Hand-over after the visit to an engine builder

The customer builds small four-valve engines and fits the valve cotters by hand. That is slow, and a half sometimes flies out. They want a guarded pneumatic assembly cell with gantry handling. We build such machines to order, one customer at a time, and expect two a year. Price level is middle: dependable, no luxury.

**Workpiece**
- Aluminium cylinder head, up to 2 kg, loaded by hand, joint face down, with valves, springs and retainers in place.
- Two 8.2 mm dowel holes, offset 112 mm across and 22 mm front to back.
- Four 5 mm stems with a 0.5 mm tip chamfer: two each side, 30 mm apart, leaning outward 15°. Tips are 98 mm apart across the head and 99 mm above the joint face.
- Split cotters, 8 mm across the top, 7 mm high, 7° taper, one 0.4 mm bead. Fitted, the stem stands 4 mm above them.
- A retainer needs up to 350 N at 8 mm below its fitted height. It touches the valve guide at 10 mm.
- Intake and exhaust cotters look alike but must never mix.

**Targets**
- Four valves in 20 s, loading excluded. Badly seated cotters must be reported.
- Floor space 2300 × 1200 mm while the operator loads. Height 2300 mm, mass 700 kg.
- Loading opening at least 600 mm wide; head set down 950 to 1250 mm above the floor.
- 230 V single phase, 500 W. Air at 6 bar, sometimes sagging to 5.5.
- Dry indoor workshop, two shifts.
- CE marking. Nobody may reach moving parts, and nothing may drop or unclamp when air or power fails.

We have a general machine, welding and assembly shop, with outside suppliers for castings, forgings, mouldings, sheet work, extrusions, heat treatment, coatings and automation components.

## Design

**What fitting a cotter demands**

The worst load is one press stroke: 350 N at the retainer, with air at 5.5 bar. The tightest tolerance is sideways. The halves must slide from a guide onto a stem with a 0.5 mm chamfer, so tool and stem must agree within about 0.4 mm.

**1. Tilt the engine head, not the tools**

Tools leaning 15° would need leaning nests and tracks, or a wrist on each tool. Loose halves stand better on level floors. One cradle therefore tilts ±15° and brings each pair of stems upright. A shuttle on it moves the head 30 mm between the front and rear valves, which saves a Y axis on the gantry. A further 45 mm brings the head toward the operator.

**2. Two heads, one for each kind of cotter**

A single head would need two pick-up places and would handle both part numbers. Two mirrored heads, each with its own bowl, track and nest, keep the kinds apart. Both run on the same two rails, and each strokes 235 mm from its nest to 5 mm past the middle. That 5 mm lies on the cradle's low side, so pressing pushes the cradle onto its stop.

**3. A portal that hardly twists**

- The beam is S235, 746 × 140 × 20 mm, on 80 × 80 × 8 mm columns 482 mm apart.
- The full Z force of about 0.5 kN acts 105 mm from the beam's middle, a torque of 52 N m. Shared by both halves of the span, it twists the beam 0.00023 rad, or 0.05 mm at the tool 215 mm below. A 10 mm beam would give about 0.36 mm and use up most of the 0.4 mm allowed.
- Each carriage has one size 15 block on each rail. With the rails 95 mm apart, the press moment puts at most 0.5 kN on a block rated 11.4 kN.

**4. Press with a nose, hold with fingers**

The gripper's piston gives only 68 N, so its jaws must not carry the valve spring. A separate nose stands between the fingers. Two spacers in the gripper's screw holes take its load past the jaws into the gripper body.

- Two prongs press the retainer 7.5 mm, leaving 2.5 mm before the valve guide. Each is 1.5 × 4 mm: 175 N / 6 mm² = 29 MPa.
- A sprung 4.97 mm pin rests on the stem tip. As the nose descends, its roof slides the halves from pin to stem.
- A set screw behind the pin ends the stroke. Depth is measured from the stem, not from the table.
- The Z cylinder has a 32 mm bore and stands in line with the nose. At 5.5 bar it gives 0.55 × 804 = 442 N, against 350 N plus about 6 N for the pin spring.
- The nose is 42CrMo4; fingers and pin are O1. All are hardened and ground where they fit.

**5. Present the halves already apart**

Each track carries two rows, flats against a 3.5 mm rib. At that spacing the pin passes the beads' edges with 0.2 mm to spare; a 3 mm rib would leave 0.05 mm. The nest takes one pair and rises 10 mm, and its flank holds back the queue. Two sensors check that both halves are there.

Each bowl stands on three rubber mounts. They sag 0.5 mm, which gives about 22 Hz, so roughly 5% of the 100 Hz shaking reaches the table.

**6. Stops that can be adjusted set the tool over the stem**

| Axis | Needed | Available at 6 bar |
|---|---|---|
| X | 26 N to bring an estimated 6.4 kg to 400 mm/s in 20 mm | 483 N out, 415 N back |
| Z | 356 N | 483 N down |
| Tilt | 7 N m, taking 19 kg at 150 mm above the pivot | 29 N m in the weaker direction |
| Shuttle | 43 N to bring 19 kg, more than it carries, to 150 mm/s in 5 mm | 247 N in the weaker direction |

- The X damper absorbs 483 N × 11 mm plus 0.5 J, about 6 J of its 20 J. A hardened collar then meets the stop 1 mm before the damper bottoms.
- The tilt cylinder holds the cradle against one of two M10 × 1 screws, with 2.6 mm of stroke to spare. Keys and pins therefore do not set the angle.
- A stop screw sets the shuttle's front-valve position. The rear one is the middle position of a three-position cylinder, adjusted by the rod's thread.
- The 25 mm shaft carries up to about 0.44 kN at the rear hanger, 260 and 149 mm from the bearings. It bends 0.13 mm there. The stem-referenced press depth ignores this, but the cradle leans by about 0.1 mm at the stem tip. The tilt cylinder's 754 N, 36 mm outside the rear bearing, puts about 35 MPa of bending on the 20 mm journal.

**7. Hold the engine head without marking it**

A round and a diamond pin of 8.16 mm enter the dowel holes. Two swing clamps of 360 N press through polyurethane pads and swing clear for loading. Acetal supports lie 0.2 mm under the closed valves and take the pin's push.

**8. Panes and a locked door, not a light curtain**

A curtain would not stop a flying half. The cell has 5 mm polycarbonate panes and a sliding loading door, which needs no swing room in front. The door stays locked until every axis stands still, and the valve coils have power only while it is locked. The valves are 5/3 with pilot checks, so rams, cradle and clamps should hold when the air supply or the power fails. The checks sit on the valve terminals, though, and can't help if a hose bursts beyond them.

The guard is 2.0 m high and the drag chains move at up to 1.6 m, about 0.3 m inside the rear panes. Over an open top an arm would reach them, so one more 5 mm pane roofs the cell. Fourteen screws hold it to the lintels. It weighs 9.6 kg and sags by less than 10 mm, far above anything that moves.

**Making two a year**

No piece justifies a pattern or a die.

- **Base, columns, pedestals:** S235, welded. Column soles, beam seats and bearing bores are machined afterwards, so weld distortion is cut away.
- **Table:** 12 mm ground S235, laser-cut, drilled and tapped, about 178 kg. A 25 mm plate would add 194 kg and break the mass limit.
- **Gantry brackets, carriage plates, tilt lever:** milled S235 or C45. The brackets' pocket corners have an 11 mm radius for a 20 mm cutter.
- **Z slides, rod housings, tilting plate:** 6061-T6, to keep moving mass low. The first two are milled; the plate is cut from tooling plate.
- **Tracks and nests:** milled C45 and hardened O1. The track ribs are cut from ground strip.
- **Ducts:** galvanised sheet, laser-cut and bent.
- **Guard:** sawn 45 × 45 mm 6063-T6 profile and routed panes.
- **Bought:** cylinders, rails, grippers, clamps, dampers, feeders, valves, drag chains, door gear and controls.

**Hoses and leads**

Four hoses and four sensor leads reach each head through an 18-link drag chain. The clamps' hoses and the work table's sensor leads hang in a loop long enough for tilt and shuttle. Feeder cords and most signal cables drop through grommets in the table to the cabinet in the base. The guard switches' cables run down outside the table, and the mains cord enters the cabinet through a gland.

**Assembly and service**

1. Weld the base, fit its feet and screw down the table.
2. Line up the columns, ream feet and table together, then dowel them. Add beam, rails and stops.
3. Build each head on the bench and run it on from the beam's end. Fit X cylinders and chains.
4. Build the cradle, shuttle and clamps.
5. Fit conduits, valve terminals, ducts and junction boxes. Set the nests under the parked tools, then tracks and bowls, with gaps round everything that vibrates.
6. Fit the cabinet and air service unit, and run hoses and leads; erect the guard, hang the doors, screw on the roof and test the stop circuit.
7. Align each stem with the X collars, the tilt stops, and the shuttle's stop screw and rod thread. Set press depth with the nose's screw, taking the nose off to reach it.

**Check against the brief**

| Target | Verdict |
|---|---|
| Four valves in 20 s | To be tested: about 13 s of motion, leaving 7 s for switching and settling |
| Report bad seating | To be tested: a valve passes only if press depth and jaw closure are both reported |
| Separate cotters | Missed in one case: the two feed lines are separate, but nothing detects a bowl filled with the wrong kind. Each bowl needs a locked lid whose filling neck takes only its own kind's bottle; the customer's cotter supplier would have to fill these bottles |
| 2300 × 1200 mm, door open | Met: about 2050 × 1000 mm |
| Height 2300 mm | Met: about 2020 mm, over the door lock's cable |
| 700 kg | Met by estimate: 560 kg |
| 600 mm opening | Met: 668 mm |
| Loading height | Met: about 1097 to 1132 mm across the engine head's sloping seat |
| 230 V, 500 W | Met by estimate: about 450 W, from feeders of 380 VA and 24 V loads of 2.4 A (58 W) with the supply's losses |
| Pressing at 5.5 bar | Met by calculation; seal friction to be tested |
| Dry workshop, two shifts | Dry air suits the bare steel, which is only oiled; wear over two shifts to be tested |
| Hold on air or power failure | Missed if a hose bursts: a ram or the cradle can drop, or a clamp let go. The Z, tilt and clamp cylinders need pilot checks in their own ports. Holding when the supply or power fails is to be tested |
| CE marking | Missed: a burst hose can let a ram or the cradle drop, as above, and the air trapped in the cylinders, listed below, can't yet be let out safely. The roof keeps arms away from the drag chains. The risk assessment, the proof of the safety circuits' reliability and the technical file are still to be done, and the rest is to be tested |
| Middle price | Not costed: bought parts must be quoted and shop hours added up before release |

**Weak spots**

- A tilt-stop error grows 3.8 times at the stem tip (208 / 55 mm), so setting is delicate.
- The table's own bending under the press load must be measured. Beam and cradle already take about 0.15 mm of the 0.4 mm between tool and stem; whether the table, the play in bearings and pins, and the setting of the stops fit into the rest isn't shown yet.
- An unfitted retainer rides higher on its free spring; the approach needs trying with the customer's parts.
- The operator loads onto a 15° slope.
- Refilling a bowl means opening a service door, which stops the cell. There is one refill tub, so it may hold only one kind of cotter; it goes when the keyed lids come, since they take only bottles.
- The check valves trap air in the cylinders, which must be vented before service. Emptying one end alone would let the other drive the piston, so each cylinder needs a hand-operated vent that empties all its chambers together, worked from outside the guard, and the rams and cradle need props, put in first, to hold them while the air is out. Still to be worked out are the valves and hoses for 12 cylinders with 25 chambers, and props that hold a ram or the cradle wherever it has stopped.
- One screw of the right junction box needs a short key.

I have yet to put the vents with their props, the cylinders' own check valves and the keyed bowl lids into the model below. The lids wait until the customer's cotter supplier agrees to fill the bottles. I will not release the cell for building without all of these: the vents, props and check valves protect people, and the lids keep the cotters apart.

design.py (build123d, millimetres) builds the pieces and their assembly, and ends with product, the parts list, where each made piece names the folder of its shop programs. Its other words: bodies: what moves as one, the first standing still; joins: how the copies of a body hold; joints: a tree, each at 0 in the pose drawn; stops: copies that meet at the end of a range; loops: pins that close a linkage; couples: gears, screws, belts and cables; followers: pushed along until they touch; springs: their two ends; cables: drawn only; order: each copy with the way it comes from, and how far; show: about six seconds of the product at work; bends: pressed aside as the other moves; yearly: how many are made in a year; spec: the ratings, loads, sizes and flows of such a product; drives: what moves each axis; tools: tool points with their payload; tolerances: datums, sizes and fits that matter, by piece. Part 1 of 6:

FILE: design.py
"""Twin-head pneumatic cell that fits the valve cotters of a small four-valve cylinder head."""

import functools
import math
from contextlib import contextmanager

from build123d import *


# The cell's frame: x along the beam, y back from the beam's face, z up from the table top.
# A piece that stands on both sides is drawn for the right one, so its +x points outward.
SIDES = {"left": -1, "right": 1}
UP, DOWN, FRONT, BACK, LEFT, RIGHT = (0, 0, 1), (0, 0, -1), (0, -1, 0), (0, 1, 0), (-1, 0, 0), (1, 0, 0)

# Threads and screws. Cap screws are class 12.9, zinc flake; all threads on the heads, fixture, feeders and doors take medium thread lock.
PITCH = {3: 0.5, 4: 0.7, 5: 0.8, 6: 1, 8: 1.25, 10: 1.5, 12: 1.75}
CLEARANCE = {3: 3.4, 4: 4.5, 5: 5.5, 6: 6.6, 8: 9, 10: 11, 12: 13.5}
COUNTERBORE = {3: 6.5, 4: 8, 5: 10, 6: 11, 8: 15, 10: 18}
CAP_HEAD = {3: 5.5, 4: 7, 5: 8.5, 6: 10, 8: 13, 10: 16, 12: 18}
BUTTON_HEAD = {3: 5.7, 4: 7.6, 5: 9.5, 6: 10.5, 8: 14, 10: 17.5}
SOCKET = {3: 2.5, 4: 3, 5: 4, 6: 5, 8: 6, 10: 8, 12: 10}
G18, G14 = (9.73, 0.907), (13.16, 1.337)  # pipe threads G1/8 and G1/4: diameter, pitch
LEAD_IN = 0.5

# Base
TABLE_HEIGHT, TABLE_T = 900, 12
TABLE_X, TABLE_Y = (-950, 950), (-625, 375)
TUBE, TUBE_WALL = 60, 3
LEG_X, LEG_Y = 860, (-400, 245)
LEG_PLATE_T, FOOT_H = 15, 40
LEG_L = TABLE_HEIGHT - TABLE_T - FOOT_H - 2 * LEG_PLATE_T
LEGS = [(s * LEG_X, y) for s in (-1, 1) for y in LEG_Y]
BASE_RAIL_Z = (-TABLE_T - TUBE / 2, -740)
BEARER_X = 340
CABINET_W, CABINET_D, CABINET_H, CABINET_Y = 800, 250, 500, -230
CABINET_SCREW_Y, CABINET_RISE = (-80, 80), 10  # it stands on spacers, so that its door swings clear of the frame
CABINET_RAIL_Z, CABINET_RAIL_SCREWS = 320, (-300, 300)
CABINET_ENTRY_X, ENTRY_D, ENTRY_PITCH, GLAND_X = (-300, 0, 300), 63, 10, -90
CABINET_EARTH, TABLE_EARTH = (-350, 420), (-270, -310)
AIR_UNIT_AT, AIR_UNIT_SCREWS = (620, -180), ((-35, -40), (35, 40))
DUMP_VALVES, PRESSURE_SWITCH_X, AIR_UNIT_ENDS = (-104, -52), 52, (-137, 85)

# Size 15 ball rail and block
RAIL_W, RAIL_PITCH, RAIL_SINK = 15, 60, 5.3
BLOCK_H, BLOCK_W, BLOCK_L, BLOCK_STEEL, BLOCK_GAP = 28, 34, 61.4, 39.4, 4.3
BLOCK_SCREWS = [(a, b) for a in (-13, 13) for b in (-13, 13)]
BLOCK_GRIP = 7  # metal under the heads of the M4 x 12
RAIL_PIN_D, RAIL_PIN_L, RAIL_PIN_OUT = 4, 10, 3  # each axis has one rail that is laid against pins; its blocks line up the other
RAIL_PIN_OFF = (RAIL_W + RAIL_PIN_D) / 2

# ISO 15552 and ISO 21287 cylinders, bore 32
CYL_E, CYL_CAP, CYL_LENGTH, CYL_SPIGOT, CYL_WH = 47, 28, 94, 30, 26
CYL_SCREWS = [(a, b) for a in (-16.25, 16.25) for b in (-16.25, 16.25)]

# Portal
COLUMN_X, COLUMN_W, COLUMN_WALL, COLUMN_CAP_T, COLUMN_SKIM = 241, 80, 8, 3, 0.5
COLUMN_FOOT_W, COLUMN_FOOT_Y, COLUMN_FOOT_T = 120, (-120, 106), 15
COLUMN_BOLTS, COLUMN_DOWELS = [(-36, -94), (36, 82)], [(36, -94), (-36, 82)]
COLUMN_JACKS = [(-11, -101), (11, -101), (-50, 91)]
BEAM_L, BEAM_H, BEAM_T, BEAM_Z = 746, 140, 20, 530
COLUMN_Y = BEAM_T + COLUMN_W / 2 - COLUMN_SKIM
COLUMN_L = BEAM_Z + BEAM_H / 2 - COLUMN_FOOT_T - COLUMN_CAP_T
BEAM_SCREWS, BEAM_SINK = [(x, z) for x in (-20, 20) for z in (-20, 20)], 9
X_RAIL_L, X_RAIL_Z, X_RAIL_PINS = 580, {"Upper": 48, "Lower": -47}, (-240, 0, 240)
X_RAIL_HOLES = {"Upper": range(-270, 271, RAIL_PITCH), "Lower": range(-240, 241, RAIL_PITCH)}
X_STROKE, X_CYL_STROKE = 235, 240
X_AXIS_Y, X_AXIS_Z = -36, 545
X_BRACKET_X, X_BRACKET_WEB, X_BRACKET_H, X_BRACKET_D, X_BRACKET_WALL = 304, 15, 100, 70, 12
X_BRACKET_SCREWS = [(x, z) for x in (32, 58) for z in (-31, 31)]
STOP_X, STOP_W, STOP_ARM_Z, STOP_ARM_Y = 94, 60, (90, 110), -26
STOP_SCREWS = [(-15, 10), (15, 10)]
PAD_L, PAD_W = 17, 20
DAMPER_Y, DAMPER_Z, DAMPER_STROKE, DAMPER_THREAD = -15, sum(STOP_ARM_Z) / 2, 12, (14, 1.5)
STOP_COLLAR_D, STOP_COLLAR_L, STOP_COLLAR_OUT, DAMPER_SPARE = 18, 16, 2, 1  # the collar meets the pad before the damper bottoms

# Head; its frame lies on the tool axis, under the Z bracket
PARK_X, TOOL_Y, HEAD_Z = 230, -95, 535
CARRIAGE_X, CARRIAGE_T = (-40, 28), 15
CARRIAGE_BACK = -TOOL_Y - BLOCK_H
CARRIAGE_FACE = CARRIAGE_BACK - CARRIAGE_T
CARRIAGE_LOW, CARRIAGE_TOP = -115, {-1: 73, 1: 113}
X_BLOCK_X = -6
X_BLOCK_Z = [BEAM_Z + z - HEAD_Z for z in X_RAIL_Z.values()]
COUPLING_SCREWS, COUPLING_T, COUPLING_L = (-21, 21), 12, 28
DAMPER_BLOCK_L, DAMPER_BLOCK_T, DAMPER_SCREWS = 36, 2 * (BLOCK_H + DAMPER_Y), [(-10, -17), (10, -17)]
Z_STROKE, Z_RAIL_L, Z_RAIL_Z, Z_RAIL_HOLES, Z_RAIL_PINS, Z_BLOCK_Z = 50, 114, -58, (-30, 30), (-48, 48), -32.5
Z_BRACKET_FRONT, Z_BRACKET_OUT, Z_BRACKET_FLOOR, Z_BRACKET_WALL, Z_BRACKET_H = -29, 26, 15, 12, 73
Z_BRACKET_SCREWS = [(-6, 25), (-6, 65), (19, 43)]
SPACER_T, TOP_PLATE_T, Z_PORT, Z_ROD_OUT = 15, 8, 8.2, 7
Z_CYL_FOOT = Z_BRACKET_FLOOR + SPACER_T
Z_CYL_TOP = Z_CYL_FOOT + CYL_LENGTH
SLIDE_W, SLIDE_T, SLIDE_TOP, SLIDE_LOW, SLIDE_FLANGE, SLIDE_FRONT = 54, 12, -10, -115, 17, -27
SLIDE_BACK = CARRIAGE_FACE - BLOCK_H
SLIDE_FACE = SLIDE_BACK - SLIDE_T
ROD_BLOCK_W, ROD_BLOCK_LOW, JOINT_SEAT = 56, -72, -50
ROD_BLOCK_SCREWS = [(x, z) for x in (-22, 22) for z in (-20, -62)]
JOINT_LOCKS, JOINT_SHIMS = (-55, -64), 2  # the shims under the floating joint set the tool's height at the nest
CLIP_SCREW, AIR_COLUMN = (15, 7.5), (26, -38)
GRIPPER_W, GRIPPER_L, GRIPPER_H, GRIPPER_SCREWS, GRIPPER_SEAT = 34, 52, 38, (-12, 12), -21
GRIPPER_PORTS, GRIPPER_PORT_Z = (-16, 16), -7
JAW_Y, JAW_STROKE, JAW_SHUT = (10, 26), 3, 2.8  # the beads are in the groove before the jaws' stroke ends
CENTRING_D, CENTRING_H = 7, 3  # sleeves that locate the gripper and its fingers
CENTRING_SEAT = (CENTRING_D, CENTRING_H / 2 + 0.1)
FINGER_Z = -GRIPPER_H - 0.5

# The cotters
COTTER_D, COTTER_H, COTTER_TAPER, COTTER_GAP, BEAD = 8, 7, 7, 1, 0.4
COTTER_SLOPE = math.tan(math.radians(COTTER_TAPER))
COTTER_GRIP, STEM_OUT = (0.3, 4.5), 4  # the band that a finger holds, under the cotter's top, and how far the stem stands above it when fitted

# Tool. The press nose is fast to the slide: its prongs press the retainer and its roof drives the cotters. The fingers only hold them.
NOSE_FLANGE, NOSE_FLANGE_T, NOSE_W, NOSE_T, NOSE_L, NOSE_TIP = 35, 6, 12, 11, 38, (8, 3)
PRONG_T, PRONG_W, PRONG_L, PRONG_ROOT = 1.5, 4, COTTER_H + 0.5, 0.5
NOSE_SPACER_D, NOSE_SPACER_L = 8, 20
PIN_D, PIN_PLAY, PIN_EDGE, PIN_HEAD_D, PIN_HEAD, PIN_TAIL_D, SPRING_L = 5, 0.03, 0.2, 6.5, 2, 4, 14
PIN_OUT, PIN_TRAVEL = PRONG_L - STEM_OUT, PRONG_L  # pin and prongs land together
PIN_STOP, PIN_STOP_L = 6.5, 6  # a set screw ends the pin's travel, and with it the pressing depth
PIN_SEAT = PIN_STOP + SPRING_L + PIN_HEAD
SPREAD = math.sqrt((PIN_D / 2) ** 2 - (PIN_D / 2 - BEAD) ** 2 + (COTTER_GAP / 2) ** 2) - COTTER_GAP / 2  # a half that rides on its bead stands out so far
FINGER_W, FINGER_ROOT, FINGER_SCREW_Y, FINGER_SHANK, FINGER_TIP = 10, 19, 20, (9, 14), (6, 6)
FINGER_L, FINGER_FACE = NOSE_L + COTTER_GRIP[1], PIN_D / 2 + 0.3 + JAW_SHUT

# Drag chains
LINK_PITCH, LINK_H, LINK_W, CHAIN_Y = 29, 24, 36, -22
CHAIN_START = (382, 610)
CHAIN_LOWER, CHAIN_LOOP, CHAIN_UPPER, CHAIN_SAG = 5, [18, 54, 90, 126, 162], 8, 4  # links that lie flat, slopes in the loop, links above, their droop
CHAIN_FOOT_SCREWS, CHAIN_FOOT_T, CHAIN_FOOT_W, CHAIN_FOOT_Y = (40, 56), 2, 44, (-25, 20)
CHAIN_FOOT_EAR = [(CHAIN_FOOT_W / 2, 12), (4, 27)]
CHAIN_HEAD_SCREWS = (24, 40)

# Fixture
PIVOT_Z, TILT = 115, 15
PEDESTAL_W, PEDESTAL_T, PEDESTAL_H, PEDESTAL_FOOT_T = 116, 20, 130, 20
PEDESTAL_FRONT, PEDESTAL_REAR = -281, 139
FRONT_FOOT, REAR_FOOT = (238, 40), (200, 140)
FRONT_FOOT_BOLTS, FRONT_FOOT_DOWELS = [(-104, 11), (104, 29)], [(-104, 30), (104, 10)]
REAR_FOOT_BOLTS, REAR_FOOT_DOWELS = [(-80, 20), (80, 120)], [(80, 20), (-80, 120)]
BEARING_BORE, BEARING_D, BEARING_W = 20, 42, 12  # 6004
SHAFT_D, JOURNAL_D, RELIEF = 25, 20.01, (19.4, 1.5)  # journals k5, and their grinding reliefs
BEARING_FLOAT = 1  # the front bearing locates the shaft; the rear one stands so far off its shoulder
FACE_PLATE_W, FACE_PLATE_T, FACE_PLATE_Z = 120, 12, (-94, 72)
FACE_PLATE_SCREWS = [(-40, -50), (40, -85)]
CROSS_BAR_L, CROSS_BAR_H, CROSS_BAR_T = 262, 48, 12
CROSS_BAR_Z = FACE_PLATE_Z[1] - CROSS_BAR_H / 2
CROSS_BAR_SCREWS = [(-40, 59), (40, 59)]
REST_D, REST_L, REST_SCREW, REST_THROW = 30, 86, (122, 46), (-3.5, -2.5)
HANGER_W, HANGER_T, HANGER_Y, HANGER_SCREWS = 60, 20, (-242, -15), (-20, 20)
CRADLE_W, CRADLE_Y, CRADLE_Z = 186, (-252, 18), (45, 60)
SHUTTLE_RAIL_X, SHUTTLE_RAIL_L, SHUTTLE_RAIL_Y = 53, 250, -127
SHUTTLE_RAIL_HOLES, SHUTTLE_BLOCK_Y = range(-90, 91, RAIL_PITCH), (-174, -74)
SHUTTLE_RAIL_PINS = [(SHUTTLE_RAIL_X - RAIL_PIN_OFF, SHUTTLE_RAIL_Y + y) for y in (-60, 90)]
WORK_W, WORK_Y, WORK_T = 294, (-205, -28), 15
WORK_TOP = CRADLE_Z[1] + BLOCK_H + WORK_T
VALVE_PITCH, LOAD_STROKE = 30, 45
SHUTTLE_BRACKET_T, SHUTTLE_BRACKET_SCREWS, SHUTTLE_CYL_L = 12, (-16, 16), 160
SHUTTLE_CYL_SCREWS = [(a, b) for a in (-13, 13) for b in (-13, 13)]
SHUTTLE_NOTCH, SHUTTLE_JOINT_Y, SHUTTLE_JOINT_L = 40, -62, 26  # the rod's thread in its floating joint sets the rear valve under the tool
SHUTTLE_STOP_X, SHUTTLE_SPARE = -32, 2  # a stop screw sets the front valve, so far before the cylinder's end
STOP_SCREW_L, STOP_SCREW_HEAD = 30, 6
TILT_STOP_X, TILT_STOP_Y, REST_BUTTON_H = 55, -187, 5  # under the tilting plate; a stop screw sets each angle
YOKE_T, YOKE_ARM, YOKE_TOP, YOKE_THROAT, YOKE_SCREWS = 20, 24, 21, 85, (-24, 24)
LEVER_R, LEVER_T, LEVER_HUB = 48, 18, 2
LEVER_KEY_W, LEVER_KEY_L = 6, 16  # square-ended, in a seat that runs out at the shaft's end; the lever cap keeps it in
LEVER_Y = PEDESTAL_REAR + BEARING_FLOAT + LEVER_HUB
TILT_Y = LEVER_Y + LEVER_T + 10
CRANK = (LEVER_R * math.sin(math.radians(TILT)), TILT_Y, PIVOT_Z - LEVER_R * math.cos(math.radians(TILT)))
TILT_CYL_X, TILT_CYL_L, TILT_CYL_E, TILT_CYL_CAP, TILT_STROKE, CLEVIS_X = 155, 135, 54, 33, 30, 322
TILT_SPARE = TILT_STROKE / 2 - CRANK[0]  # stroke that is left at each stop
CLEVIS_SCREWS, EYE_REACH = (-34, 34), 50
BUFFER_X, BUFFER_SCREWS, BUFFER_STROKE = -130, (-16, 16), 8
# on the work plate
CLAMPS = {"left": (-120, -56, 90), "right": (120, -171, -75)}  # x, y, where the open arm points
CLAMP_FLANGE, CLAMP_FLANGE_T, CLAMP_H, CLAMP_STROKE = 54, 25, 69, 25
CLAMP_TOUCH, PAD_SQUEEZE = 21, 1.5  # the pad lands before the stroke ends, so the piston's 360 N reach the workpiece
CLAMP_SCREWS = [(a, b) for a in (-21, 21) for b in (-21, 21)]
ARM_Z, ARM_W, ARM_REACH, ARM_SCREWS, EXTENSION_T = 97, 20, 80, (32, 46), 12
ARM_KEYWAY, LAND_Z = (4, 7.8), 35
VALVE_Y, VALVE_X = (TOOL_Y - VALVE_PITCH, TOOL_Y), PARK_X - X_STROKE
VALVE_FACE, VALVE_SEAT, RETAINER_TOP = 124, 158, 204  # along the stem, from the pivot
VALVE_TIP, VALVE_DROP, RETAINER_H, RETAINER_TRAVEL = RETAINER_TOP + STEM_OUT, 0.2, 8, 10
ON_VALVE = HEAD_Z + SLIDE_LOW + FINGER_Z - NOSE_L - PIN_OUT - PIVOT_Z - VALVE_TIP  # the Z stroke at which the guide pin meets the upright valve
LOCATORS, LOCATOR_SEAT, SUPPORT_SCREWS = [(-56, -135), (56, -113)], 8, (-8, 8)
LOCATOR_HOLE, LOCATOR_PLAY, LOCATOR_LAND = 8.2, 0.04, 2  # a round and a diamond pin fit the workpiece's two dowel holes
LOCATOR_LINE = math.degrees(math.atan2(LOCATORS[1][1] - LOCATORS[0][1], LOCATORS[1][0] - LOCATORS[0][0]))  # the diamond's lands stand across it

LEAD_CLIP_AT, LEAD_CLIP_REACH = (-140, -141), 7

# Feeders
FEEDER_X = {-1: 452, 1: 410}
STAND_FOOT, STAND_FOOT_SCREWS = (70, 60, 20), [(a, b) for a in (-26, 26) for b in (-21, 21)]
STAND_D, STAND_L, STAND_PLATE = 35, 96, (64, 104, 15)
STAND_TOP = STAND_FOOT[2] + STAND_L + STAND_PLATE[2]
JACK_SCREWS, JACK_STUDS = [(0, -42), (0, 42)], [(-23, -20), (23, 20)]
DRIVE_PLATE_Z, DRIVE_PLATE_X, DRIVE_PLATE_W = (158, 166), (-64, 146), 100
DRIVE_X, DRIVE_W, DRIVE_H, DRIVE_PLUG = (-46, 134), 60, 90, (10, 41)
DRIVE_FOOT_SCREWS, DRIVE_TOP_SCREWS, DRIVE_TOP_Y = (-38, 120), (-28, 72), 19
TRACK_BASE_X, TRACK_BASE_W, TRACK_BASE_T = (264, 590), 50, 12
DRIVE_COVER_SCREWS, DRIVE_END_SCREWS = [(-24, 20), (112, 20)], [(-12, 44), (12, 44)]
RIB_W, RIB_FOOT, RIB_POINT = 3.5, 2, (0.5, 15)  # the rib holds the two rows of halves apart, wide enough for the guide pin; its point's half width and angle
LANE_W, GROOVE_D, LANE_FLARE = (COTTER_D - COTTER_GAP) / 2 + 0.2, COTTER_H + 0.3, (6, 0.6)
GROOVE_W = RIB_W + 2 * LANE_W
NEST_MOUTH, TRACK_GAP = COTTER_D / 2 - 0.3, 0.5  # the nest takes one pair; raised, its flank holds back the next
TRACK_X, TRACK_W, TRACK_H = (PARK_X + NEST_MOUTH + TRACK_GAP, 610), 26, 8 + GROOVE_D
TRACK_L = TRACK_X[1] - TRACK_X[0]
TRACK_Z = DRIVE_PLATE_Z[1] + DRIVE_H + TRACK_BASE_T
TRACK_SCREWS, STRIP_Y, STRIP_T, STRIP_START = (300, 560), 8.75, 3, PARK_X + NOSE_W / 2 + 1
RIB_SCREWS, RIB_SCREW_Z = range(258, 604, 69), 5
STRIP_SCREWS, STRIP_BUTTONS = (244, 251, *RIB_SCREWS), range(266, 552, 95)
TRACK_SENSORS, TRACK_SENSOR_Z = (485, 510), TRACK_H - GROOVE_D / 2  # two places, for a shorter or a longer queue
BOWL_AT, BOWL_D, BOWL_Z = (695, 80), 330, (255, 350)
MOUNT_D, MOUNT_H, MOUNT_DISC_T, MOUNT_STUD_L = 40, 30, 2, 23  # rubber mounts keep each bowl's shaking out of the table
MOUNT_CIRCLE, MOUNT_COUNT, MOUNT_SAG = 180, 3, 0.5
BOWL_MOUNTS = [tuple(place.position)[:2] for place in PolarLocations(MOUNT_CIRCLE / 2, MOUNT_COUNT, start_angle=90)]
BOWL_SOLE = MOUNT_H - MOUNT_SAG
CHUTE_FLOOR = TRACK_Z + TRACK_H - GROOVE_D + 0.1  # a step down to the track, which leaves the mounts room to settle
TUB_AT, TUB_D, TUB_Z = (-660, -255), 220, (225, 355)

# Nests; their frame lies on the table, under the parked tool
POST_X, POST_Y, POST_D, POST_L, POST_PLAY = -9, {-1: -31, 1: -51}, 20, 168, 0.5
POST_BUNDLE_D, POST_TIES = 10, (65, 79)  # the nest's hoses and leads are tied to the post
POST_BUNDLE_X = (POST_D + POST_BUNDLE_D) / 2
POST_BLOCK_X, POST_BLOCK_W, POST_BLOCK_H = (-26, 56), 28, 30
POST_BLOCK_BOLTS, POST_BLOCK_PINCH = (23, 47), [(-18, -7), (-18, 7)]
POST_CLAMP_W, POST_CLAMP_Y, POST_CLAMP_HOLES, POST_CLAMP_PINCH = 30, (-23, 70), (21, 41, 61), -16.5
NEST_BASE_T, NEST_BASE_SCREWS = 10, (-10, 10)
LIFTER_X, LIFTER_H, LIFTER_TOP, LIFTER_SCREWS, LIFT = -13, 52, 84, (-9, 9), 10
LIFTER_PORTS = (14, 44)
UPRIGHT_AT, UPRIGHT_H, SHIELD_SCREWS = (-16, -21), 97, (72, 88)
NEST_Z = POST_L + NEST_BASE_T + LIFTER_TOP
NEST_W, NEST_BACK, NEST_SCREWS, TAB_T = 30, -24, [(-18, -6), (-18, 6)], 5
NEST_FLOOR = TRACK_Z + TRACK_H - GROOVE_D - NEST_Z - 0.1  # a step down from the track
NEST_RIB, NEST_RIM, NEST_LANE = 3.7, 2.7, 3.1  # rib and rims reach to just under the guide pin and the fingers
NEST_H = NEST_FLOOR + NEST_RIB
PRONG_WAY, PRONG_WAY_FLOOR, FORK_GAP, FORK_T = (-8, -4), NEST_FLOOR - 1, 5.6, 3
TAB_SCREWS, LIGHT_Z = (4, 11), 19

# Boxes, ducts and valves
BOX_AT, BOX, BOX_LID_T = (338, -379), (220, 242, 75), 12
BOX_LID_SCREWS = [(a, b) for a in (-100, 100) for b in (-111, 111)]
BOX_LUGS, BOX_RAIL_SCREWS, BOX_DROP = [(-116, 82), (116, 82)], (-70, 70), (0, -80)
DUCT_X, DUCT_Y, DUCT_W, DUCT_H, DUCT_T, DUCT_SCREWS = 327, (-257, 32), 48, 38, 0.8, (-100, 100)
BRANCH_Y, BRANCH_D, BRANCH_TOP = 14, 21, 118
CONDUIT_AT, CONDUIT_D, CONDUIT_Z, CONDUIT_CLIPS = (305, 48), 33, (150, 560), (165, 520)
TERMINAL_AT, TERMINAL_SCREWS, STATIONS = (465, 130), (-88, 88), range(-63, 64, 21)
TABLE_DROP, FRONT_DROP, DROP_D = (560, 130), (570, -330), (32, 45)

# Guard: profile 45 x 45 with slot 10
PROFILE, SLOT, SLOT_LIP, SLOT_DEPTH, CORE = 45, 10, 4.5, 13.5, 8.5
GUARD_H, GUARD_FRONT, GUARD_REAR = 1055, -527.5, 317.5
CORNER_X = TABLE_X[1] - PROFILE / 2
OPENING_X, MULLION_X, REAR_POST_X = 382, 490, 457
SCREEN_X, SCREEN_Y, SCREEN_POST_X, SCREEN_LOW = 331, -467.5, 500, 95
GUARD_SPANS = {"Rear": 2 * REAR_POST_X - PROFILE, "Corner": CORNER_X - REAR_POST_X - PROFILE, "Front": CORNER_X - SCREEN_POST_X - PROFILE,
               "Side": GUARD_REAR - GUARD_FRONT - PROFILE, "Narrow": MULLION_X - OPENING_X - PROFILE}
GUARD_BAYS = [("Rear", 0, GUARD_REAR, 0), ("Narrow", -(MULLION_X + OPENING_X) / 2, GUARD_FRONT, 0),
              *[("Corner", s * (CORNER_X + REAR_POST_X) / 2, GUARD_REAR, 0) for s in (-1, 1)],
              ("Side", -CORNER_X, (GUARD_FRONT + GUARD_REAR) / 2, 90), ("Front", (CORNER_X + SCREEN_POST_X) / 2, SCREEN_Y, 0)]
FRONT_POSTS, SCREEN_POSTS, REAR_POSTS = (-CORNER_X, -MULLION_X, -OPENING_X), (SCREEN_POST_X, CORNER_X), (-CORNER_X, -REAR_POST_X, REAR_POST_X, CORNER_X)
SCREEN_LINTEL, LINTEL_TIES, LINTEL_TIE_T = (SCREEN_X - PROFILE / 2, TABLE_X[1]), (420, 860), 8
PANE_T, PANE_IN, GUSSET_HOLE, GUSSET_T = 5, 8, 25, 6
ROOF_EDGE = 12.5  # the roof reaches so far past the lintels' middles
ROOF_SCREWS = {0: [*[(x, GUARD_FRONT) for x in (-430, -70, 290)], (640, SCREEN_Y), *[(x, GUARD_REAR) for x in (-690, -230, 230, 690)]],
               90: [(s * CORNER_X, y) for s in (-1, 1) for y in (-420, -105, 210)]}  # by the angle of the slot that they sit in
DOOR_LOW, DOOR_STILE, DOOR_GAP = 10, 945, 2.5
HINGE_X, HINGE_Z, HINGE_T = CORNER_X - (PROFILE + DOOR_GAP) / 2, (200, 850), 8
HUNG_X = CORNER_X - PROFILE - DOOR_GAP
DOOR_POSTS = {-1: MULLION_X, 1: CORNER_X - GUARD_REAR + SCREEN_Y}  # along its wall: the left service door is in the front, the right one in the side
DOOR_STILES = {s: (x + PROFILE + DOOR_GAP + 2, HUNG_X) for s, x in DOOR_POSTS.items()}
HANDLE_Z, HANDLE_SPAN = 495, 200
LOADING_STILES, LOADING_TRAVEL = (OPENING_X, MULLION_X, 1060), 2 * OPENING_X - PROFILE - 3
TROLLEY_X, TROLLEY_L, TROLLEY_SCREWS, DOOR_BUFFER_L = (536, 880), 100, (-25, 25), 20
DOOR_TRACK_X = (TROLLEY_X[0] - LOADING_TRAVEL - TROLLEY_L / 2 - DOOR_BUFFER_L, TROLLEY_X[1] + TROLLEY_L / 2 + DOOR_BUFFER_L)
DOOR_TRACK_SCREWS, DOOR_TRACK_WALL = range(-190, 771, 320), 3
DOOR_GUIDE_X, DOOR_GUIDE_SCREWS = (OPENING_X - LOADING_TRAVEL, OPENING_X - 20), [(-12, -33), (12, -33)]
LOCK_Z, LOCK_SCREWS, TONGUE_SCREWS = 970, (-90, -35), (-18, 18)
SCREEN_RAIL_L = SCREEN_POST_X - SCREEN_X
SCREEN_STILE_L = GUARD_H - SCREEN_LOW - 2 * PROFILE
SCREEN_BAR_SCREWS = [(SCREEN_X, SCREEN_LOW + PROFILE / 2), (SCREEN_X, GUARD_H - PROFILE / 2)]
SCREEN_SCREWS = [*[(SCREEN_X, z) for z in (435, 763)], *[(SCREEN_POST_X, z) for z in (25, 500, 975)]]
CATCH_X, CATCH_SCREWS, KEEPER_T, KEEPER_SCREW = {s: x + 110 for s, x in DOOR_POSTS.items()}, [(-12, 29), (12, 29)], 3, 35
BUTTONS, BUTTON_SCREWS, BUTTON_RECESS = {"Stop": (-120, -588), "Reset": (0, -588), "Start": (120, -588)}, (-42, 42), 5


# ---------------------------------------------------------------- features
CUT, KEEP = Mode.SUBTRACT, Mode.INTERSECT
STANDING = (Align.CENTER, Align.CENTER, Align.MIN)
PIECES, HOLES, THREADS = {}, [], []


def piece(name, **entry):
    """Enters a piece in the parts list; its shape carries its holes and material to the shop."""
    PIECES[name] = entry

    def wrap(build):
        @functools.cache
        def make():
            HOLES.clear()
            THREADS.clear()
            part = build()
            part.label, part.stuff, part.holes = name, entry.get("material"), list(HOLES)
            if THREADS:
                entry["threads"] = list(THREADS)
            return part
        return make
    return wrap


def made(name, material, finish, **more):
    return piece(name, folder=name.lower().replace(" ", "_"), material=material, finish=finish, **more)


def bought(name, sold_as, material, finish, grams, **more):
    return piece(name, bought=sold_as, material=material, finish=finish, grams=grams, **more)


def span(size, middle=0):
    return middle - size / 2, middle + size / 2


def along(at, way, x=None):
    """A place whose z points that way."""
    return Location(Plane(origin=at, z_dir=way, x_dir=x))


def block(x, y, z, mode=Mode.ADD):
    with Locations((sum(x) / 2, sum(y) / 2, sum(z) / 2)):
        Box(abs(x[1] - x[0]), abs(y[1] - y[0]), abs(z[1] - z[0]), mode=mode)


def rod(d, length, at=(0, 0, 0), way=UP, mode=Mode.ADD):
    with Locations(along(at, way)):
        Cylinder(d / 2, length, align=STANDING, mode=mode)


def prism(axis, reach, corners, mode=Mode.ADD):
    """Sketch and extrude. Corners are (y, z), (x, z) or (x, y); a third number rounds that corner."""
    plane = {"x": Plane.YZ.offset(min(reach)), "y": Plane.XZ.offset(-max(reach)), "z": Plane.XY.offset(min(reach))}[axis]
    with BuildSketch(plane) as outline:
        Polygon(*[c[:2] for c in corners], align=None)
        for u, v, *radius in corners:
            if radius and radius[0]:
                fillet(outline.vertices().sort_by_distance((u, v, 0))[0], radius[0])
    extrude(outline.sketch, amount=abs(reach[1] - reach[0]), dir=plane.z_dir, mode=mode)


def box_corners(u, v, radius=0):
    return [(u[0], v[0], radius), (u[1], v[0], radius), (u[1], v[1], radius), (u[0], v[1], radius)]


def symmetric(half):
    """An outline from its half on the plus side of the first coordinate."""
    return half + [(-c[0], *c[1:]) for c in reversed(half)]


def turned(profile, mode=Mode.ADD):
    """Sketch (radius, z) and revolve about z."""
    with BuildSketch(Plane.XZ) as outline:
        Polygon(*profile, align=None)
    revolve(outline.sketch, Axis.Z, mode=mode)


def hexagon(flats, length, at=(0, 0, 0), way=UP, mode=Mode.ADD):
    with BuildSketch(Plane(origin=at, z_dir=way)) as outline:
        RegularPolygon(flats / 2, 6, major_radius=False)
    extrude(outline.sketch, amount=length, mode=mode)


def drilled(d, depth, points, way, blind=False, sink=None, reamed=False, tap=None):
    """Holes from points on a face. sink: diameter and depth of a counterbore; tap: diameter, pitch and depth."""
    with Locations(*[along(p, way) for p in points]):
        Cylinder(d / 2, depth, align=STANDING, mode=CUT)
        if tap:
            Cylinder(tap[0] / 2, tap[2], align=STANDING, mode=CUT)
        if sink:
            Cylinder(sink[0] / 2, sink[1], align=STANDING, mode=CUT)
        if reamed:
            Cone(d / 2 + LEAD_IN, d / 2, LEAD_IN, align=STANDING, mode=CUT)
    HOLES.extend(dict(at=tuple(p), way=tuple(way), d=d, depth=depth, blind=blind, sink=sink, reamed=reamed, tap=tap) for p in points)


def cleared(m, depth, points, way, sunk=0):
    drilled(CLEARANCE[m], depth, points, way, sink=(COUNTERBORE[m], sunk) if sunk else None)


def tapped(m, depth, points, way, blind=False, pitch=None, sink=None):
    pitch = pitch or PITCH[m]
    drilled(round(m - pitch + 0.01, 1), depth + 3 * pitch * blind, points, way, blind, sink, tap=(m, pitch, depth))


def thread(male, m, length, at, way):
    d, pitch = m if isinstance(m, tuple) else (m, PITCH[m])
    THREADS.append({"male": male, "d": d, "pitch": pitch, "from": list(at), "to": list(Vector(at) + Vector(way) * length)})
    return d


def threaded(m, depth, points, way):
    """Tapped holes of a bought unit."""
    for p in points:
        rod(thread(False, m, depth, p, way), depth, p, way, CUT)


def stud(m, length, at=(0, 0, 0), way=UP):
    rod(thread(True, m, length, at, way), length, at, way)


S235, C45, O1, ALU, PROFILE_ALU = "mild steel S235", "steel C45", "tool steel O1", "aluminium 6061-T6", "aluminium 6063-T6"
GALVANISED = "galvanised steel DX51D"
CREAM, BLACKENED, ZINC, BARE, GREY = "#d5d3c2 paint", "blackened steel", "zinc steel", "steel", "#cfd2d6 paint"
BLACK, ORANGE, YELLOW, BLUE = "black plastic", "#e8541e plastic", "#e6cf1e plastic", "#1c74d8 plastic"


# ---------------------------------------------------------------- base and table
def both_sides(at, pattern):
    return [(s * (at[0] + x), at[1] + y) for s in (-1, 1) for x, y in pattern]


def bay_screws(kind):
    return (0,) if kind == "Narrow" else span(GUARD_SPANS[kind] - 200)


GUARD_POSTS = [*[(x, GUARD_FRONT) for x in FRONT_POSTS], *[(x, GUARD_REAR) for x in REAR_POSTS], *[(x, SCREEN_Y) for x in SCREEN_POSTS]]
DOOR_WALLS = {-1: Location(), 1: Pos(CORNER_X, GUARD_REAR, 0) * Rot(0, 0, 90) * Pos(-CORNER_X, -GUARD_FRONT, 0)}
SILL_SCREWS = [(x, y + u) if turn else (x + u, y) for kind, x, y, turn in GUARD_BAYS for u in bay_screws(kind)]
STANDS = [(-FEEDER_X[-1], TOOL_Y), (FEEDER_X[1], TOOL_Y), TUB_AT]
PEDESTAL_BOLTS = [*[(x, PEDESTAL_FRONT + y) for x, y in FRONT_FOOT_BOLTS], *[(-x, PEDESTAL_REAR - y) for x, y in REAR_FOOT_BOLTS]]
PEDESTAL_DOWELS = [*[(x, PEDESTAL_FRONT + y) for x, y in FRONT_FOOT_DOWELS], *[(-x, PEDESTAL_REAR - y) for x, y in REAR_FOOT_DOWELS]]
STAND_BOLTS = [(x + a, y + b) for x, y in STANDS for a, b in STAND_FOOT_SCREWS]
POST_BOLTS = [(s * (PARK_X + POST_X + x), TOOL_Y + POST_Y[s]) for s in (-1, 1) for x in POST_BLOCK_BOLTS]
CLEVIS_BOLTS = [(CLEVIS_X, TILT_Y + y) for y in CLEVIS_SCREWS]
BUFFER_BOLTS = [(BUFFER_X, TILT_Y + y) for y in BUFFER_SCREWS]
GUSSET_BOLTS = both_sides((REAR_POST_X, GUARD_REAR), [(0, -PROFILE / 2 - GUSSET_HOLE)])
DUCT_BOLTS = both_sides((DUCT_X, sum(DUCT_Y) / 2), [(0, y) for y in DUCT_SCREWS])
TERMINAL_BOLTS = both_sides(TERMINAL_AT, [(0, y) for y in TERMINAL_SCREWS])
BUTTON_BOLTS = [(x + a, y) for x, y in BUTTONS.values() for a in BUTTON_SCREWS]
YOKE_BOLTS = [(x, TILT_STOP_Y) for x in YOKE_SCREWS]
DOOR_GUIDE_BOLTS = [(x + a, GUARD_FRONT + b) for x in DOOR_GUIDE_X for a, b in DOOR_GUIDE_SCREWS]
CATCH_BOLTS = [tuple((wall * Pos(s * CATCH_X[s] + x, GUARD_FRONT + PROFILE / 2 + y, 0)).position)[:2] for s, wall in DOOR_WALLS.items() for x, y in CATCH_SCREWS]
COVERED_DROPS = both_sides(BOX_AT, [BOX_DROP]) + [*BUTTONS.values()]
AIR_UNIT_BOLTS = [(AIR_UNIT_AT[0] + x, AIR_UNIT_AT[1] + y) for x, y in AIR_UNIT_SCREWS]


def at_height(z, points):
    return [(x, y, z) for x, y in points]


def at_depth(y, points):
    return [(x, y, z) for x, z in points]


@made("Table", S235, BARE)
def make_table():
    with BuildPart() as table:
        prism("z", (-TABLE_T, 0), box_corners(TABLE_X, TABLE_Y, 20))
        cleared(12, TABLE_T, at_height(0, LEGS), DOWN)
        cleared(10, TABLE_T, at_height(0, GUARD_POSTS), DOWN)
        cleared(8, TABLE_T, at_height(0, SILL_SCREWS + BUFFER_BOLTS + YOKE_BOLTS + both_sides(BOWL_AT, BOWL_MOUNTS)), DOWN)
        tapped(10, TABLE_T, at_height(0, both_sides((COLUMN_X, COLUMN_Y), COLUMN_BOLTS)), DOWN)
        tapped(8, TABLE_T, at_height(0, PEDESTAL_BOLTS + CLEVIS_BOLTS + GUSSET_BOLTS), DOWN)
        tapped(6, TABLE_T, at_height(0, STAND_BOLTS + POST_BOLTS + AIR_UNIT_BOLTS + [TABLE_EARTH]), DOWN)
        tapped(5, TABLE_T, at_height(0, DUCT_BOLTS + TERMINAL_BOLTS + BUTTON_BOLTS + CATCH_BOLTS + DOOR_GUIDE_BOLTS + both_sides(BOX_AT, BOX_LUGS)), DOWN)
        drilled(8, TABLE_T, at_height(0, PEDESTAL_DOWELS + both_sides((COLUMN_X, COLUMN_Y), COLUMN_DOWELS)), DOWN, reamed=True)
        drilled(DROP_D[0], TABLE_T, at_height(0, both_sides((0, 0), [FRONT_DROP]) + COVERED_DROPS), DOWN)  # cable ways
        drilled(DROP_D[1], TABLE_T, at_height(0, both_sides((0, 0), [TABLE_DROP])), DOWN)  # ways for the supply hoses and cables
    return table.part


def square_tube(width, wall, length):
    prism("z", (0, length), box_corners(span(width), span(width), wall))
    block(span(width - 2 * wall), span(width - 2 * wall), (0, length), CUT)


def base_tube(length, screws=()):
    with BuildPart() as tube:
        square_tube(TUBE, TUBE_WALL, length)
        drilled(5, TUBE_WALL, [(0, TUBE / 2, length - 100)], FRONT)  # vent for welding
        if screws:
            drilled(9, TUBE_WALL, [(0, TUBE / 2, z) for z in screws], FRONT)  # for rivet nuts M6
    return tube.part


@made("Base leg", S235, CREAM)
def make_base_leg():
    return base_tube(LEG_L)


@made("Base long tube", S235, CREAM)
def make_base_long_tube():
    return base_tube(2 * LEG_X - TUBE)


@made("Base cross tube", S235, CREAM)
def make_base_cross_tube():
    return base_tube(LEG_Y[1] - LEG_Y[0] - TUBE)


@made("Cabinet bearer", S235, CREAM)
def make_cabinet_bearer():
    return base_tube(LEG_Y[1] - LEG_Y[0] - TUBE, [LEG_Y[1] - TUBE / 2 - CABINET_Y - y for y in CABINET_SCREW_Y])


@made("Leg plate", S235, CREAM)
def make_leg_plate():
    with BuildPart() as plate:
        prism("z", (0, LEG_PLATE_T), box_corners(span(TUBE), span(TUBE), TUBE_WALL))
        tapped(12, LEG_PLATE_T, [(0, 0, LEG_PLATE_T)], DOWN)
    return plate.part


# ---------------------------------------------------------------- portal
def column_foot(s):
    bolts, pins, jacks = ([(s * x, y, COLUMN_FOOT_T) for x, y in holes] for holes in (COLUMN_BOLTS, COLUMN_DOWELS, COLUMN_JACKS))
    with BuildPart() as foot:
        prism("z", (0, COLUMN_FOOT_T), box_corners(span(COLUMN_FOOT_W), COLUMN_FOOT_Y, 2))
        cleared(10, COLUMN_FOOT_T, bolts, DOWN)
        drilled(8, COLUMN_FOOT_T, pins, DOWN, reamed=True)
        tapped(6, COLUMN_FOOT_T, jacks, DOWN)  # for screws that jack it off its dowels
    return foot.part


@made("Left column foot", S235, CREAM)
def make_left_column_foot():
    return column_foot(-1)


@made("Right column foot", S235, CREAM)
def make_right_column_foot():
    return column_foot(1)


@made("Column", S235, CREAM)
def make_column():
    with BuildPart() as column:
        square_tube(COLUMN_W, COLUMN_WALL, COLUMN_L)
        block(span(COLUMN_W), (-COLUMN_W / 2, COLUMN_SKIM - COLUMN_W / 2), (COLUMN_L - BEAM_H, COLUMN_L), CUT)  # the beam's seat
        tapped(8, COLUMN_WALL - COLUMN_SKIM, [(x, COLUMN_SKIM - COLUMN_W / 2, BEAM_Z - COLUMN_FOOT_T + z) for x, z in BEAM_SCREWS], BACK)
        for s in (-1, 1):
            tapped(5, COLUMN_WALL, [(s * COLUMN_W / 2, CONDUIT_AT[1] - COLUMN_Y + 30, z - COLUMN_FOOT_T) for z in CONDUIT_CLIPS], (-s, 0, 0))
    return column.part


@made("Column cap", S235, CREAM)
def make_column_cap():
    with BuildPart() as cap:
        prism("z", (0, COLUMN_CAP_T), box_corners(span(COLUMN_W - 6), span(COLUMN_W - 6), COLUMN_WALL - 3))
    return cap.part


BEAM_PINS = [(x, 0, X_RAIL_Z["Upper"] - RAIL_PIN_OFF) for x in X_RAIL_PINS]


@made("Beam", S235, "#77787a phosphated steel")
def make_beam():
    with BuildPart() as beam:
        block(span(BEAM_L), (0, BEAM_T), span(BEAM_H))
        cleared(8, BEAM_T, at_depth(0, both_sides((COLUMN_X, 0), BEAM_SCREWS)), BACK, sunk=BEAM_SINK)
        tapped(4, 12, [(x, 0, z) for row, z in X_RAIL_Z.items() for x in X_RAIL_HOLES[row]], BACK, blind=True)
        drilled(RAIL_PIN_D, BEAM_T, BEAM_PINS, BACK, reamed=True)
        tapped(6, BEAM_T, at_depth(0, both_sides((X_BRACKET_X, X_AXIS_Z - BEAM_Z), X_BRACKET_SCREWS)), BACK)
        tapped(10, BEAM_T, [(s * (STOP_X + x), 0, -s * z) for s in (-1, 1) for x, z in STOP_SCREWS], BACK)
    return beam.part


@made("Stop bracket", S235, CREAM)
def make_stop_bracket():
    low, top = STOP_ARM_Z
    with BuildPart() as bracket:
        prism("x", span(STOP_W), [(BEAM_T, -5), (2 * BEAM_T, -5), (2 * BEAM_T, top), (STOP_ARM_Y, top), (STOP_ARM_Y, low), (BEAM_T, low, 11)])
        cleared(10, BEAM_T, at_depth(2 * BEAM_T, STOP_SCREWS), FRONT)
        tapped(5, 11, [(STOP_W / 2, DAMPER_Y + y, DAMPER_Z) for y in (14, 28)], LEFT, blind=True)
    return bracket.part


@made("Stop pad", C45, BARE)
def make_stop_pad():
    with BuildPart() as pad:
        block((0, PAD_L), (STOP_ARM_Y - DAMPER_Y, 36), span(PAD_W))
        cleared(5, PAD_L, [(PAD_L, y, 0) for y in (14, 28)], LEFT, sunk=6)
    return pad.part


@made("X bracket", S235, CREAM)
def make_x_bracket():
    length, inner = BEAM_L / 2 - X_BRACKET_X, X_BRACKET_H / 2 - X_BRACKET_WALL
    with BuildPart() as bracket:
        prism("z", span(X_BRACKET_H), [(0, 0), (0, -X_BRACKET_D), (36, -X_BRACKET_D), (length, -46), (length, 0)])
        prism("y", (-X_BRACKET_D, -X_BRACKET_WALL), [(X_BRACKET_WEB, -inner, 11), (length, -inner), (length, inner), (X_BRACKET_WEB, inner, 11)], CUT)
        drilled(CYL_SPIGOT + 0.5, X_BRACKET_WEB, [(0, X_AXIS_Y, 0)], RIGHT)  # ISO 15552 nose, bore 32
        cleared(6, X_BRACKET_WEB, [(0, X_AXIS_Y + y, z) for y, z in CYL_SCREWS], RIGHT)
        cleared(6, X_BRACKET_WALL, at_depth(0, X_BRACKET_SCREWS), FRONT)
        for s in (-1, 1):
            tapped(4, 8, [(x, CHAIN_Y, s * X_BRACKET_H / 2) for x in CHAIN_FOOT_SCREWS], (0, 0, -s), blind=True)
    return bracket.part


@made("Chain foot", GALVANISED, ZINC)
def make_chain_foot():
    t, (front, back), high = CHAIN_FOOT_T, CHAIN_FOOT_Y, CHAIN_FOOT_EAR[-1][1]
    with BuildPart() as foot:
        prism("x", span(CHAIN_FOOT_W), [(back, 0), (back, t), (front + t, t, t), (front + t, high), (front, high), (front, 0, 2 * t)])
        prism("y", CHAIN_FOOT_Y, symmetric([(CHAIN_FOOT_W / 2, 0), *CHAIN_FOOT_EAR]), KEEP)
        cleared(4, t, [(x, 0, t) for x in span(CHAIN_FOOT_SCREWS[1] - CHAIN_FOOT_SCREWS[0])], DOWN)
    return foot.part


# ---------------------------------------------------------------- heads
def damper_height(s):
    return BEAM_Z + s * DAMPER_Z - HEAD_Z


def damper_screws(s):
    return [(s * (CARRIAGE_X[0] + DAMPER_BLOCK_L / 2 + x), damper_height(s) + s * z) for x, z in DAMPER_SCREWS]


def x_block_screws(s):
    return [(s * X_BLOCK_X + a, z + b) for z in X_BLOCK_Z for a, b in BLOCK_SCREWS]


def z_rail_pins(s):
    return [(s * RAIL_PIN_OFF, CARRIAGE_FACE, Z_RAIL_Z + z) for z in Z_RAIL_PINS]


def carriage_plate(s):
    with BuildPart() as plate:
        block([s * x for x in CARRIAGE_X], (CARRIAGE_FACE, CARRIAGE_BACK), (CARRIAGE_LOW, CARRIAGE_TOP[s]))
        cleared(4, CARRIAGE_T, at_depth(CARRIAGE_FACE, x_block_screws(s)), BACK, sunk=CARRIAGE_T - BLOCK_GRIP)
        tapped(4, CARRIAGE_T, [(0, CARRIAGE_FACE, Z_RAIL_Z + z) for z in Z_RAIL_HOLES], BACK)
        drilled(RAIL_PIN_D, CARRIAGE_T, z_rail_pins(s), BACK, reamed=True)
        tapped(6, CARRIAGE_T, [(s * x, CARRIAGE_FACE, z) for x, z in Z_BRACKET_SCREWS], BACK)
        tapped(6, 9.5, at_depth(CARRIAGE_BACK, damper_screws(s)), FRONT, blind=True)
        tapped(5, 10, [(s * CARRIAGE_X[1], X_AXIS_Y - TOOL_Y, X_AXIS_Z - HEAD_Z + z) for z in COUPLING_SCREWS], (-s, 0, 0), blind=True)
    return plate.part


@made("Left carriage plate", C45, "#55565a phosphated steel")
def make_left_carriage_plate():
    return carriage_plate(-1)


@made("Right carriage plate", C45, "#55565a phosphated steel")
def make_right_carriage_plate():
    return carriage_plate(1)

@made("Damper holder", C45, BARE)
def make_damper_holder():
    half = DAMPER_BLOCK_T / 2
    with BuildPart() as holder:
        block(span(DAMPER_BLOCK_L), span(DAMPER_BLOCK_T), (-26, half))
        tapped(DAMPER_THREAD[0], DAMPER_BLOCK_L, [(-DAMPER_BLOCK_L / 2, 0, 0)], RIGHT, pitch=DAMPER_THREAD[1], sink=(STOP_COLLAR_D + 1, DAMPER_BLOCK_L / 2))
        cleared(6, DAMPER_BLOCK_T, at_depth(half, DAMPER_SCREWS), FRONT, sunk=half - 4)
    return holder.part


def z_bracket(s):
    inner, wall = CARRIAGE_X[0], CARRIAGE_FACE - Z_BRACKET_WALL
    with BuildPart() as bracket:
        prism("x", (s * inner, s * Z_BRACKET_OUT), [(Z_BRACKET_FRONT, 0), (CARRIAGE_FACE, 0), (CARRIAGE_FACE, Z_BRACKET_H), (wall - 10, Z_BRACKET_H), (Z_BRACKET_FRONT, 37)])
        prism("z", (Z_BRACKET_FLOOR, Z_BRACKET_H), [(s * (inner + Z_BRACKET_WALL), wall, 11), (s * Z_BRACKET_OUT, wall),
                                                    (s * Z_BRACKET_OUT, Z_BRACKET_FRONT), (s * (inner + Z_BRACKET_WALL), Z_BRACKET_FRONT)], CUT)
        drilled(20, Z_BRACKET_FLOOR, [(0, 0, 0)], UP)
        cleared(6, Z_BRACKET_FLOOR, at_height(0, CYL_SCREWS), UP, sunk=7)  # ISO 21287, bore 32
        cleared(6, Z_BRACKET_WALL, [(s * x, CARRIAGE_FACE, z) for x, z in Z_BRACKET_SCREWS], FRONT)
        tapped(3, 6, [(s * CLIP_SCREW[0], Z_BRACKET_FRONT, CLIP_SCREW[1])], BACK, blind=True)
    return bracket.part


@made("Left Z bracket", S235, CREAM)
def make_left_z_bracket():
    return z_bracket(-1)


@made("Right Z bracket", S235, CREAM)
def make_right_z_bracket():
    return z_bracket(1)


@made("Cylinder spacer", ALU, "aluminium")
def make_cylinder_spacer():
    with BuildPart() as spacer:
        block(span(CYL_E - 2), span(CYL_E - 2), (0, SPACER_T))
        drilled(20, SPACER_T, [(0, 0, SPACER_T)], DOWN)
        cleared(6, SPACER_T, at_height(SPACER_T, CYL_SCREWS), DOWN)
    return spacer.part


@made("Chain plate", ALU, CREAM)
def make_chain_plate():
    half, (near, far), top = CYL_E / 2, span(LINK_W, CHAIN_Y - TOOL_Y), TOP_PLATE_T / 2
    with BuildPart() as plate:
        prism("z", span(TOP_PLATE_T), [(-half, -half, 3), (half, -half, 3), (half, near - 24, 10), (48, near), (48, far, 3), (-half, far, 3)])
        cleared(6, TOP_PLATE_T, at_height(top, CYL_SCREWS), DOWN)
        tapped(4, TOP_PLATE_T, [(x, CHAIN_Y - TOOL_Y, top) for x in CHAIN_HEAD_SCREWS], DOWN)
    return plate.part


@made("Z slide", ALU, "aluminium")
def make_z_slide():
    shelf = SLIDE_LOW + SLIDE_FLANGE
    with BuildPart() as slide:
        prism("x", span(SLIDE_W), [(SLIDE_FRONT, SLIDE_LOW), (SLIDE_BACK, SLIDE_LOW), (SLIDE_BACK, SLIDE_TOP), (SLIDE_FACE, SLIDE_TOP), (SLIDE_FACE, shelf, 7), (SLIDE_FRONT, shelf)])
        cleared(4, SLIDE_T, [(x, SLIDE_FACE, Z_BLOCK_Z + z) for x, z in BLOCK_SCREWS], BACK, sunk=SLIDE_T - BLOCK_GRIP)
        cleared(5, SLIDE_T, at_depth(SLIDE_FACE, ROD_BLOCK_SCREWS), BACK)
        tapped(4, 12, [(x, 0, SLIDE_LOW) for x in GRIPPER_SCREWS], UP, blind=True, sink=CENTRING_SEAT)
    return slide.part


@made("Rod housing", ALU, "aluminium")
def make_rod_housing():
    with BuildPart() as housing:
        prism("z", (ROD_BLOCK_LOW, SLIDE_TOP), symmetric([(ROD_BLOCK_W / 2 - 1, SLIDE_FRONT), (ROD_BLOCK_W / 2, SLIDE_FRONT + 1), (ROD_BLOCK_W / 2, SLIDE_FACE)]))
        tapped(8, SLIDE_TOP - ROD_BLOCK_LOW, [(0, 0, SLIDE_TOP)], DOWN, sink=(20, SLIDE_TOP - JOINT_SEAT + JOINT_SHIMS))
        tapped(5, 15, at_depth(SLIDE_FACE, ROD_BLOCK_SCREWS), FRONT, blind=True)
        tapped(3, -SLIDE_FRONT - 2, [(0, SLIDE_FRONT, z) for z in JOINT_LOCKS], BACK, sink=(3.4, 15))
    return housing.part


FINGER_SEAT = [(COTTER_D / 2 - depth * COTTER_SLOPE, -NOSE_L - depth) for depth in COTTER_GRIP]


@made("Finger", O1, "#4d4a45 phosphated steel")
def make_finger():
    (inner, outer), (tip_w, tip_l), ((upper, lip), (lower, end)) = FINGER_SHANK, FINGER_TIP, FINGER_SEAT
    with BuildPart() as finger:
        prism("x", span(FINGER_W), [(inner, 0), (25, 0), (25, -FINGER_ROOT), (outer, -FINGER_ROOT, 2.2), (outer, end + tip_l),
                                    (outer - 1.5, end), (FINGER_FACE, end), (FINGER_FACE, lip), (inner, lip, 2.2)])
        for s in (-1, 1):
            block((s * tip_w / 2, s * FINGER_W / 2), (0, outer), (end, end + tip_l), CUT)
        with Locations((0, JAW_SHUT, end)):
            Cone(lower, upper, lip - end, align=STANDING, mode=CUT)  # the cotter's own cone, which keeps its foot in
        drilled(CLEARANCE[4], FINGER_ROOT, [(0, FINGER_SCREW_Y, 0)], DOWN, sink=CENTRING_SEAT)
    return finger.part


@made("Press nose", "alloy steel 42CrMo4", "#4d4a45 phosphated steel")
def make_press_nose():  # it stands between the fingers
    half, (tip_t, tip_l), end = NOSE_W / 2, NOSE_TIP, -NOSE_L - PRONG_L
    with BuildPart() as nose:
        prism("y", span(NOSE_T), symmetric([(half, end), (half, -NOSE_FLANGE_T, 2.2), (NOSE_FLANGE / 2, -NOSE_FLANGE_T), (NOSE_FLANGE / 2, 0)]))
        block(span(NOSE_W - 2 * PRONG_T), span(NOSE_T), (end, -NOSE_L), CUT)
        for s in (-1, 1):
            block(span(NOSE_W), (s * PRONG_W / 2, s * NOSE_T / 2), (end, -NOSE_L), CUT)
            block(span(NOSE_W), (s * tip_t / 2, s * NOSE_T / 2), (end, tip_l - NOSE_L), CUT)
        roof = nose.edges().filter_by_position(Axis.Z, -NOSE_L - 0.01, -NOSE_L + 0.01)
        fillet([edge for edge in roof if abs(edge.center().Y) < PRONG_W / 2 + 0.01], PRONG_ROOT)
        drilled(PIN_D, NOSE_L, [(0, 0, 0)], DOWN, sink=(6.8, PIN_SEAT), reamed=True, tap=(8, PITCH[8], PIN_STOP + 3))
        drilled(PIN_D + 0.8, STEM_OUT + 0.5, [(0, 0, -NOSE_L)], UP, blind=True)  # room for the valve's tip
        drilled(CLEARANCE[4], NOSE_FLANGE_T, [(x, 0, 0) for x in GRIPPER_SCREWS], DOWN, sink=(NOSE_SPACER_D, FINGER_Z - GRIPPER_SEAT + NOSE_SPACER_L))
    return nose.part


PIN_R, PIN_TIP, PIN_TAIL = (PIN_D - PIN_PLAY) / 2, PIN_SEAT - NOSE_L - PIN_OUT, PIN_HEAD + SPRING_L - PIN_TRAVEL
PIN_PROFILE = [(0, PIN_TIP), (PIN_R - PIN_EDGE, PIN_TIP), (PIN_R, PIN_TIP + PIN_EDGE), (PIN_R, 0), (PIN_HEAD_D / 2, 0),
               (PIN_HEAD_D / 2, PIN_HEAD), (PIN_TAIL_D / 2, PIN_HEAD), (PIN_TAIL_D / 2, PIN_TAIL), (0, PIN_TAIL)]


@made("Guide pin", O1, "ground steel")
def make_guide_pin():  # the cotters close round it and slide from its square end onto the stem; pushed home, it ends the Z stroke
    with BuildPart() as pin:
        turned(PIN_PROFILE)
    return pin.part


@made("Pin spring", "spring steel", BARE)
def make_pin_spring():
    with BuildPart() as spring:
        turned([(2.5, 0), (3, 0), (3, SPRING_L), (2.5, SPRING_L)])
    return spring.part


# ---------------------------------------------------------------- fixture
def pedestal_foot(size, bolts, dowels):
    with BuildPart() as foot:
        prism("z", (0, PEDESTAL_FOOT_T), box_corners(span(size[0]), (0, size[1]), 2))
        cleared(8, PEDESTAL_FOOT_T, at_height(PEDESTAL_FOOT_T, bolts), DOWN)
        drilled(8, PEDESTAL_FOOT_T, at_height(PEDESTAL_FOOT_T, dowels), DOWN, reamed=True)
    return foot.part


@made("Front pedestal foot", S235, CREAM)
def make_front_pedestal_foot():
    return pedestal_foot(FRONT_FOOT, FRONT_FOOT_BOLTS, FRONT_FOOT_DOWELS)


@made("Rear pedestal foot", S235, CREAM)
def make_rear_pedestal_foot():
    return pedestal_foot(REAR_FOOT, REAR_FOOT_BOLTS, REAR_FOOT_DOWELS)
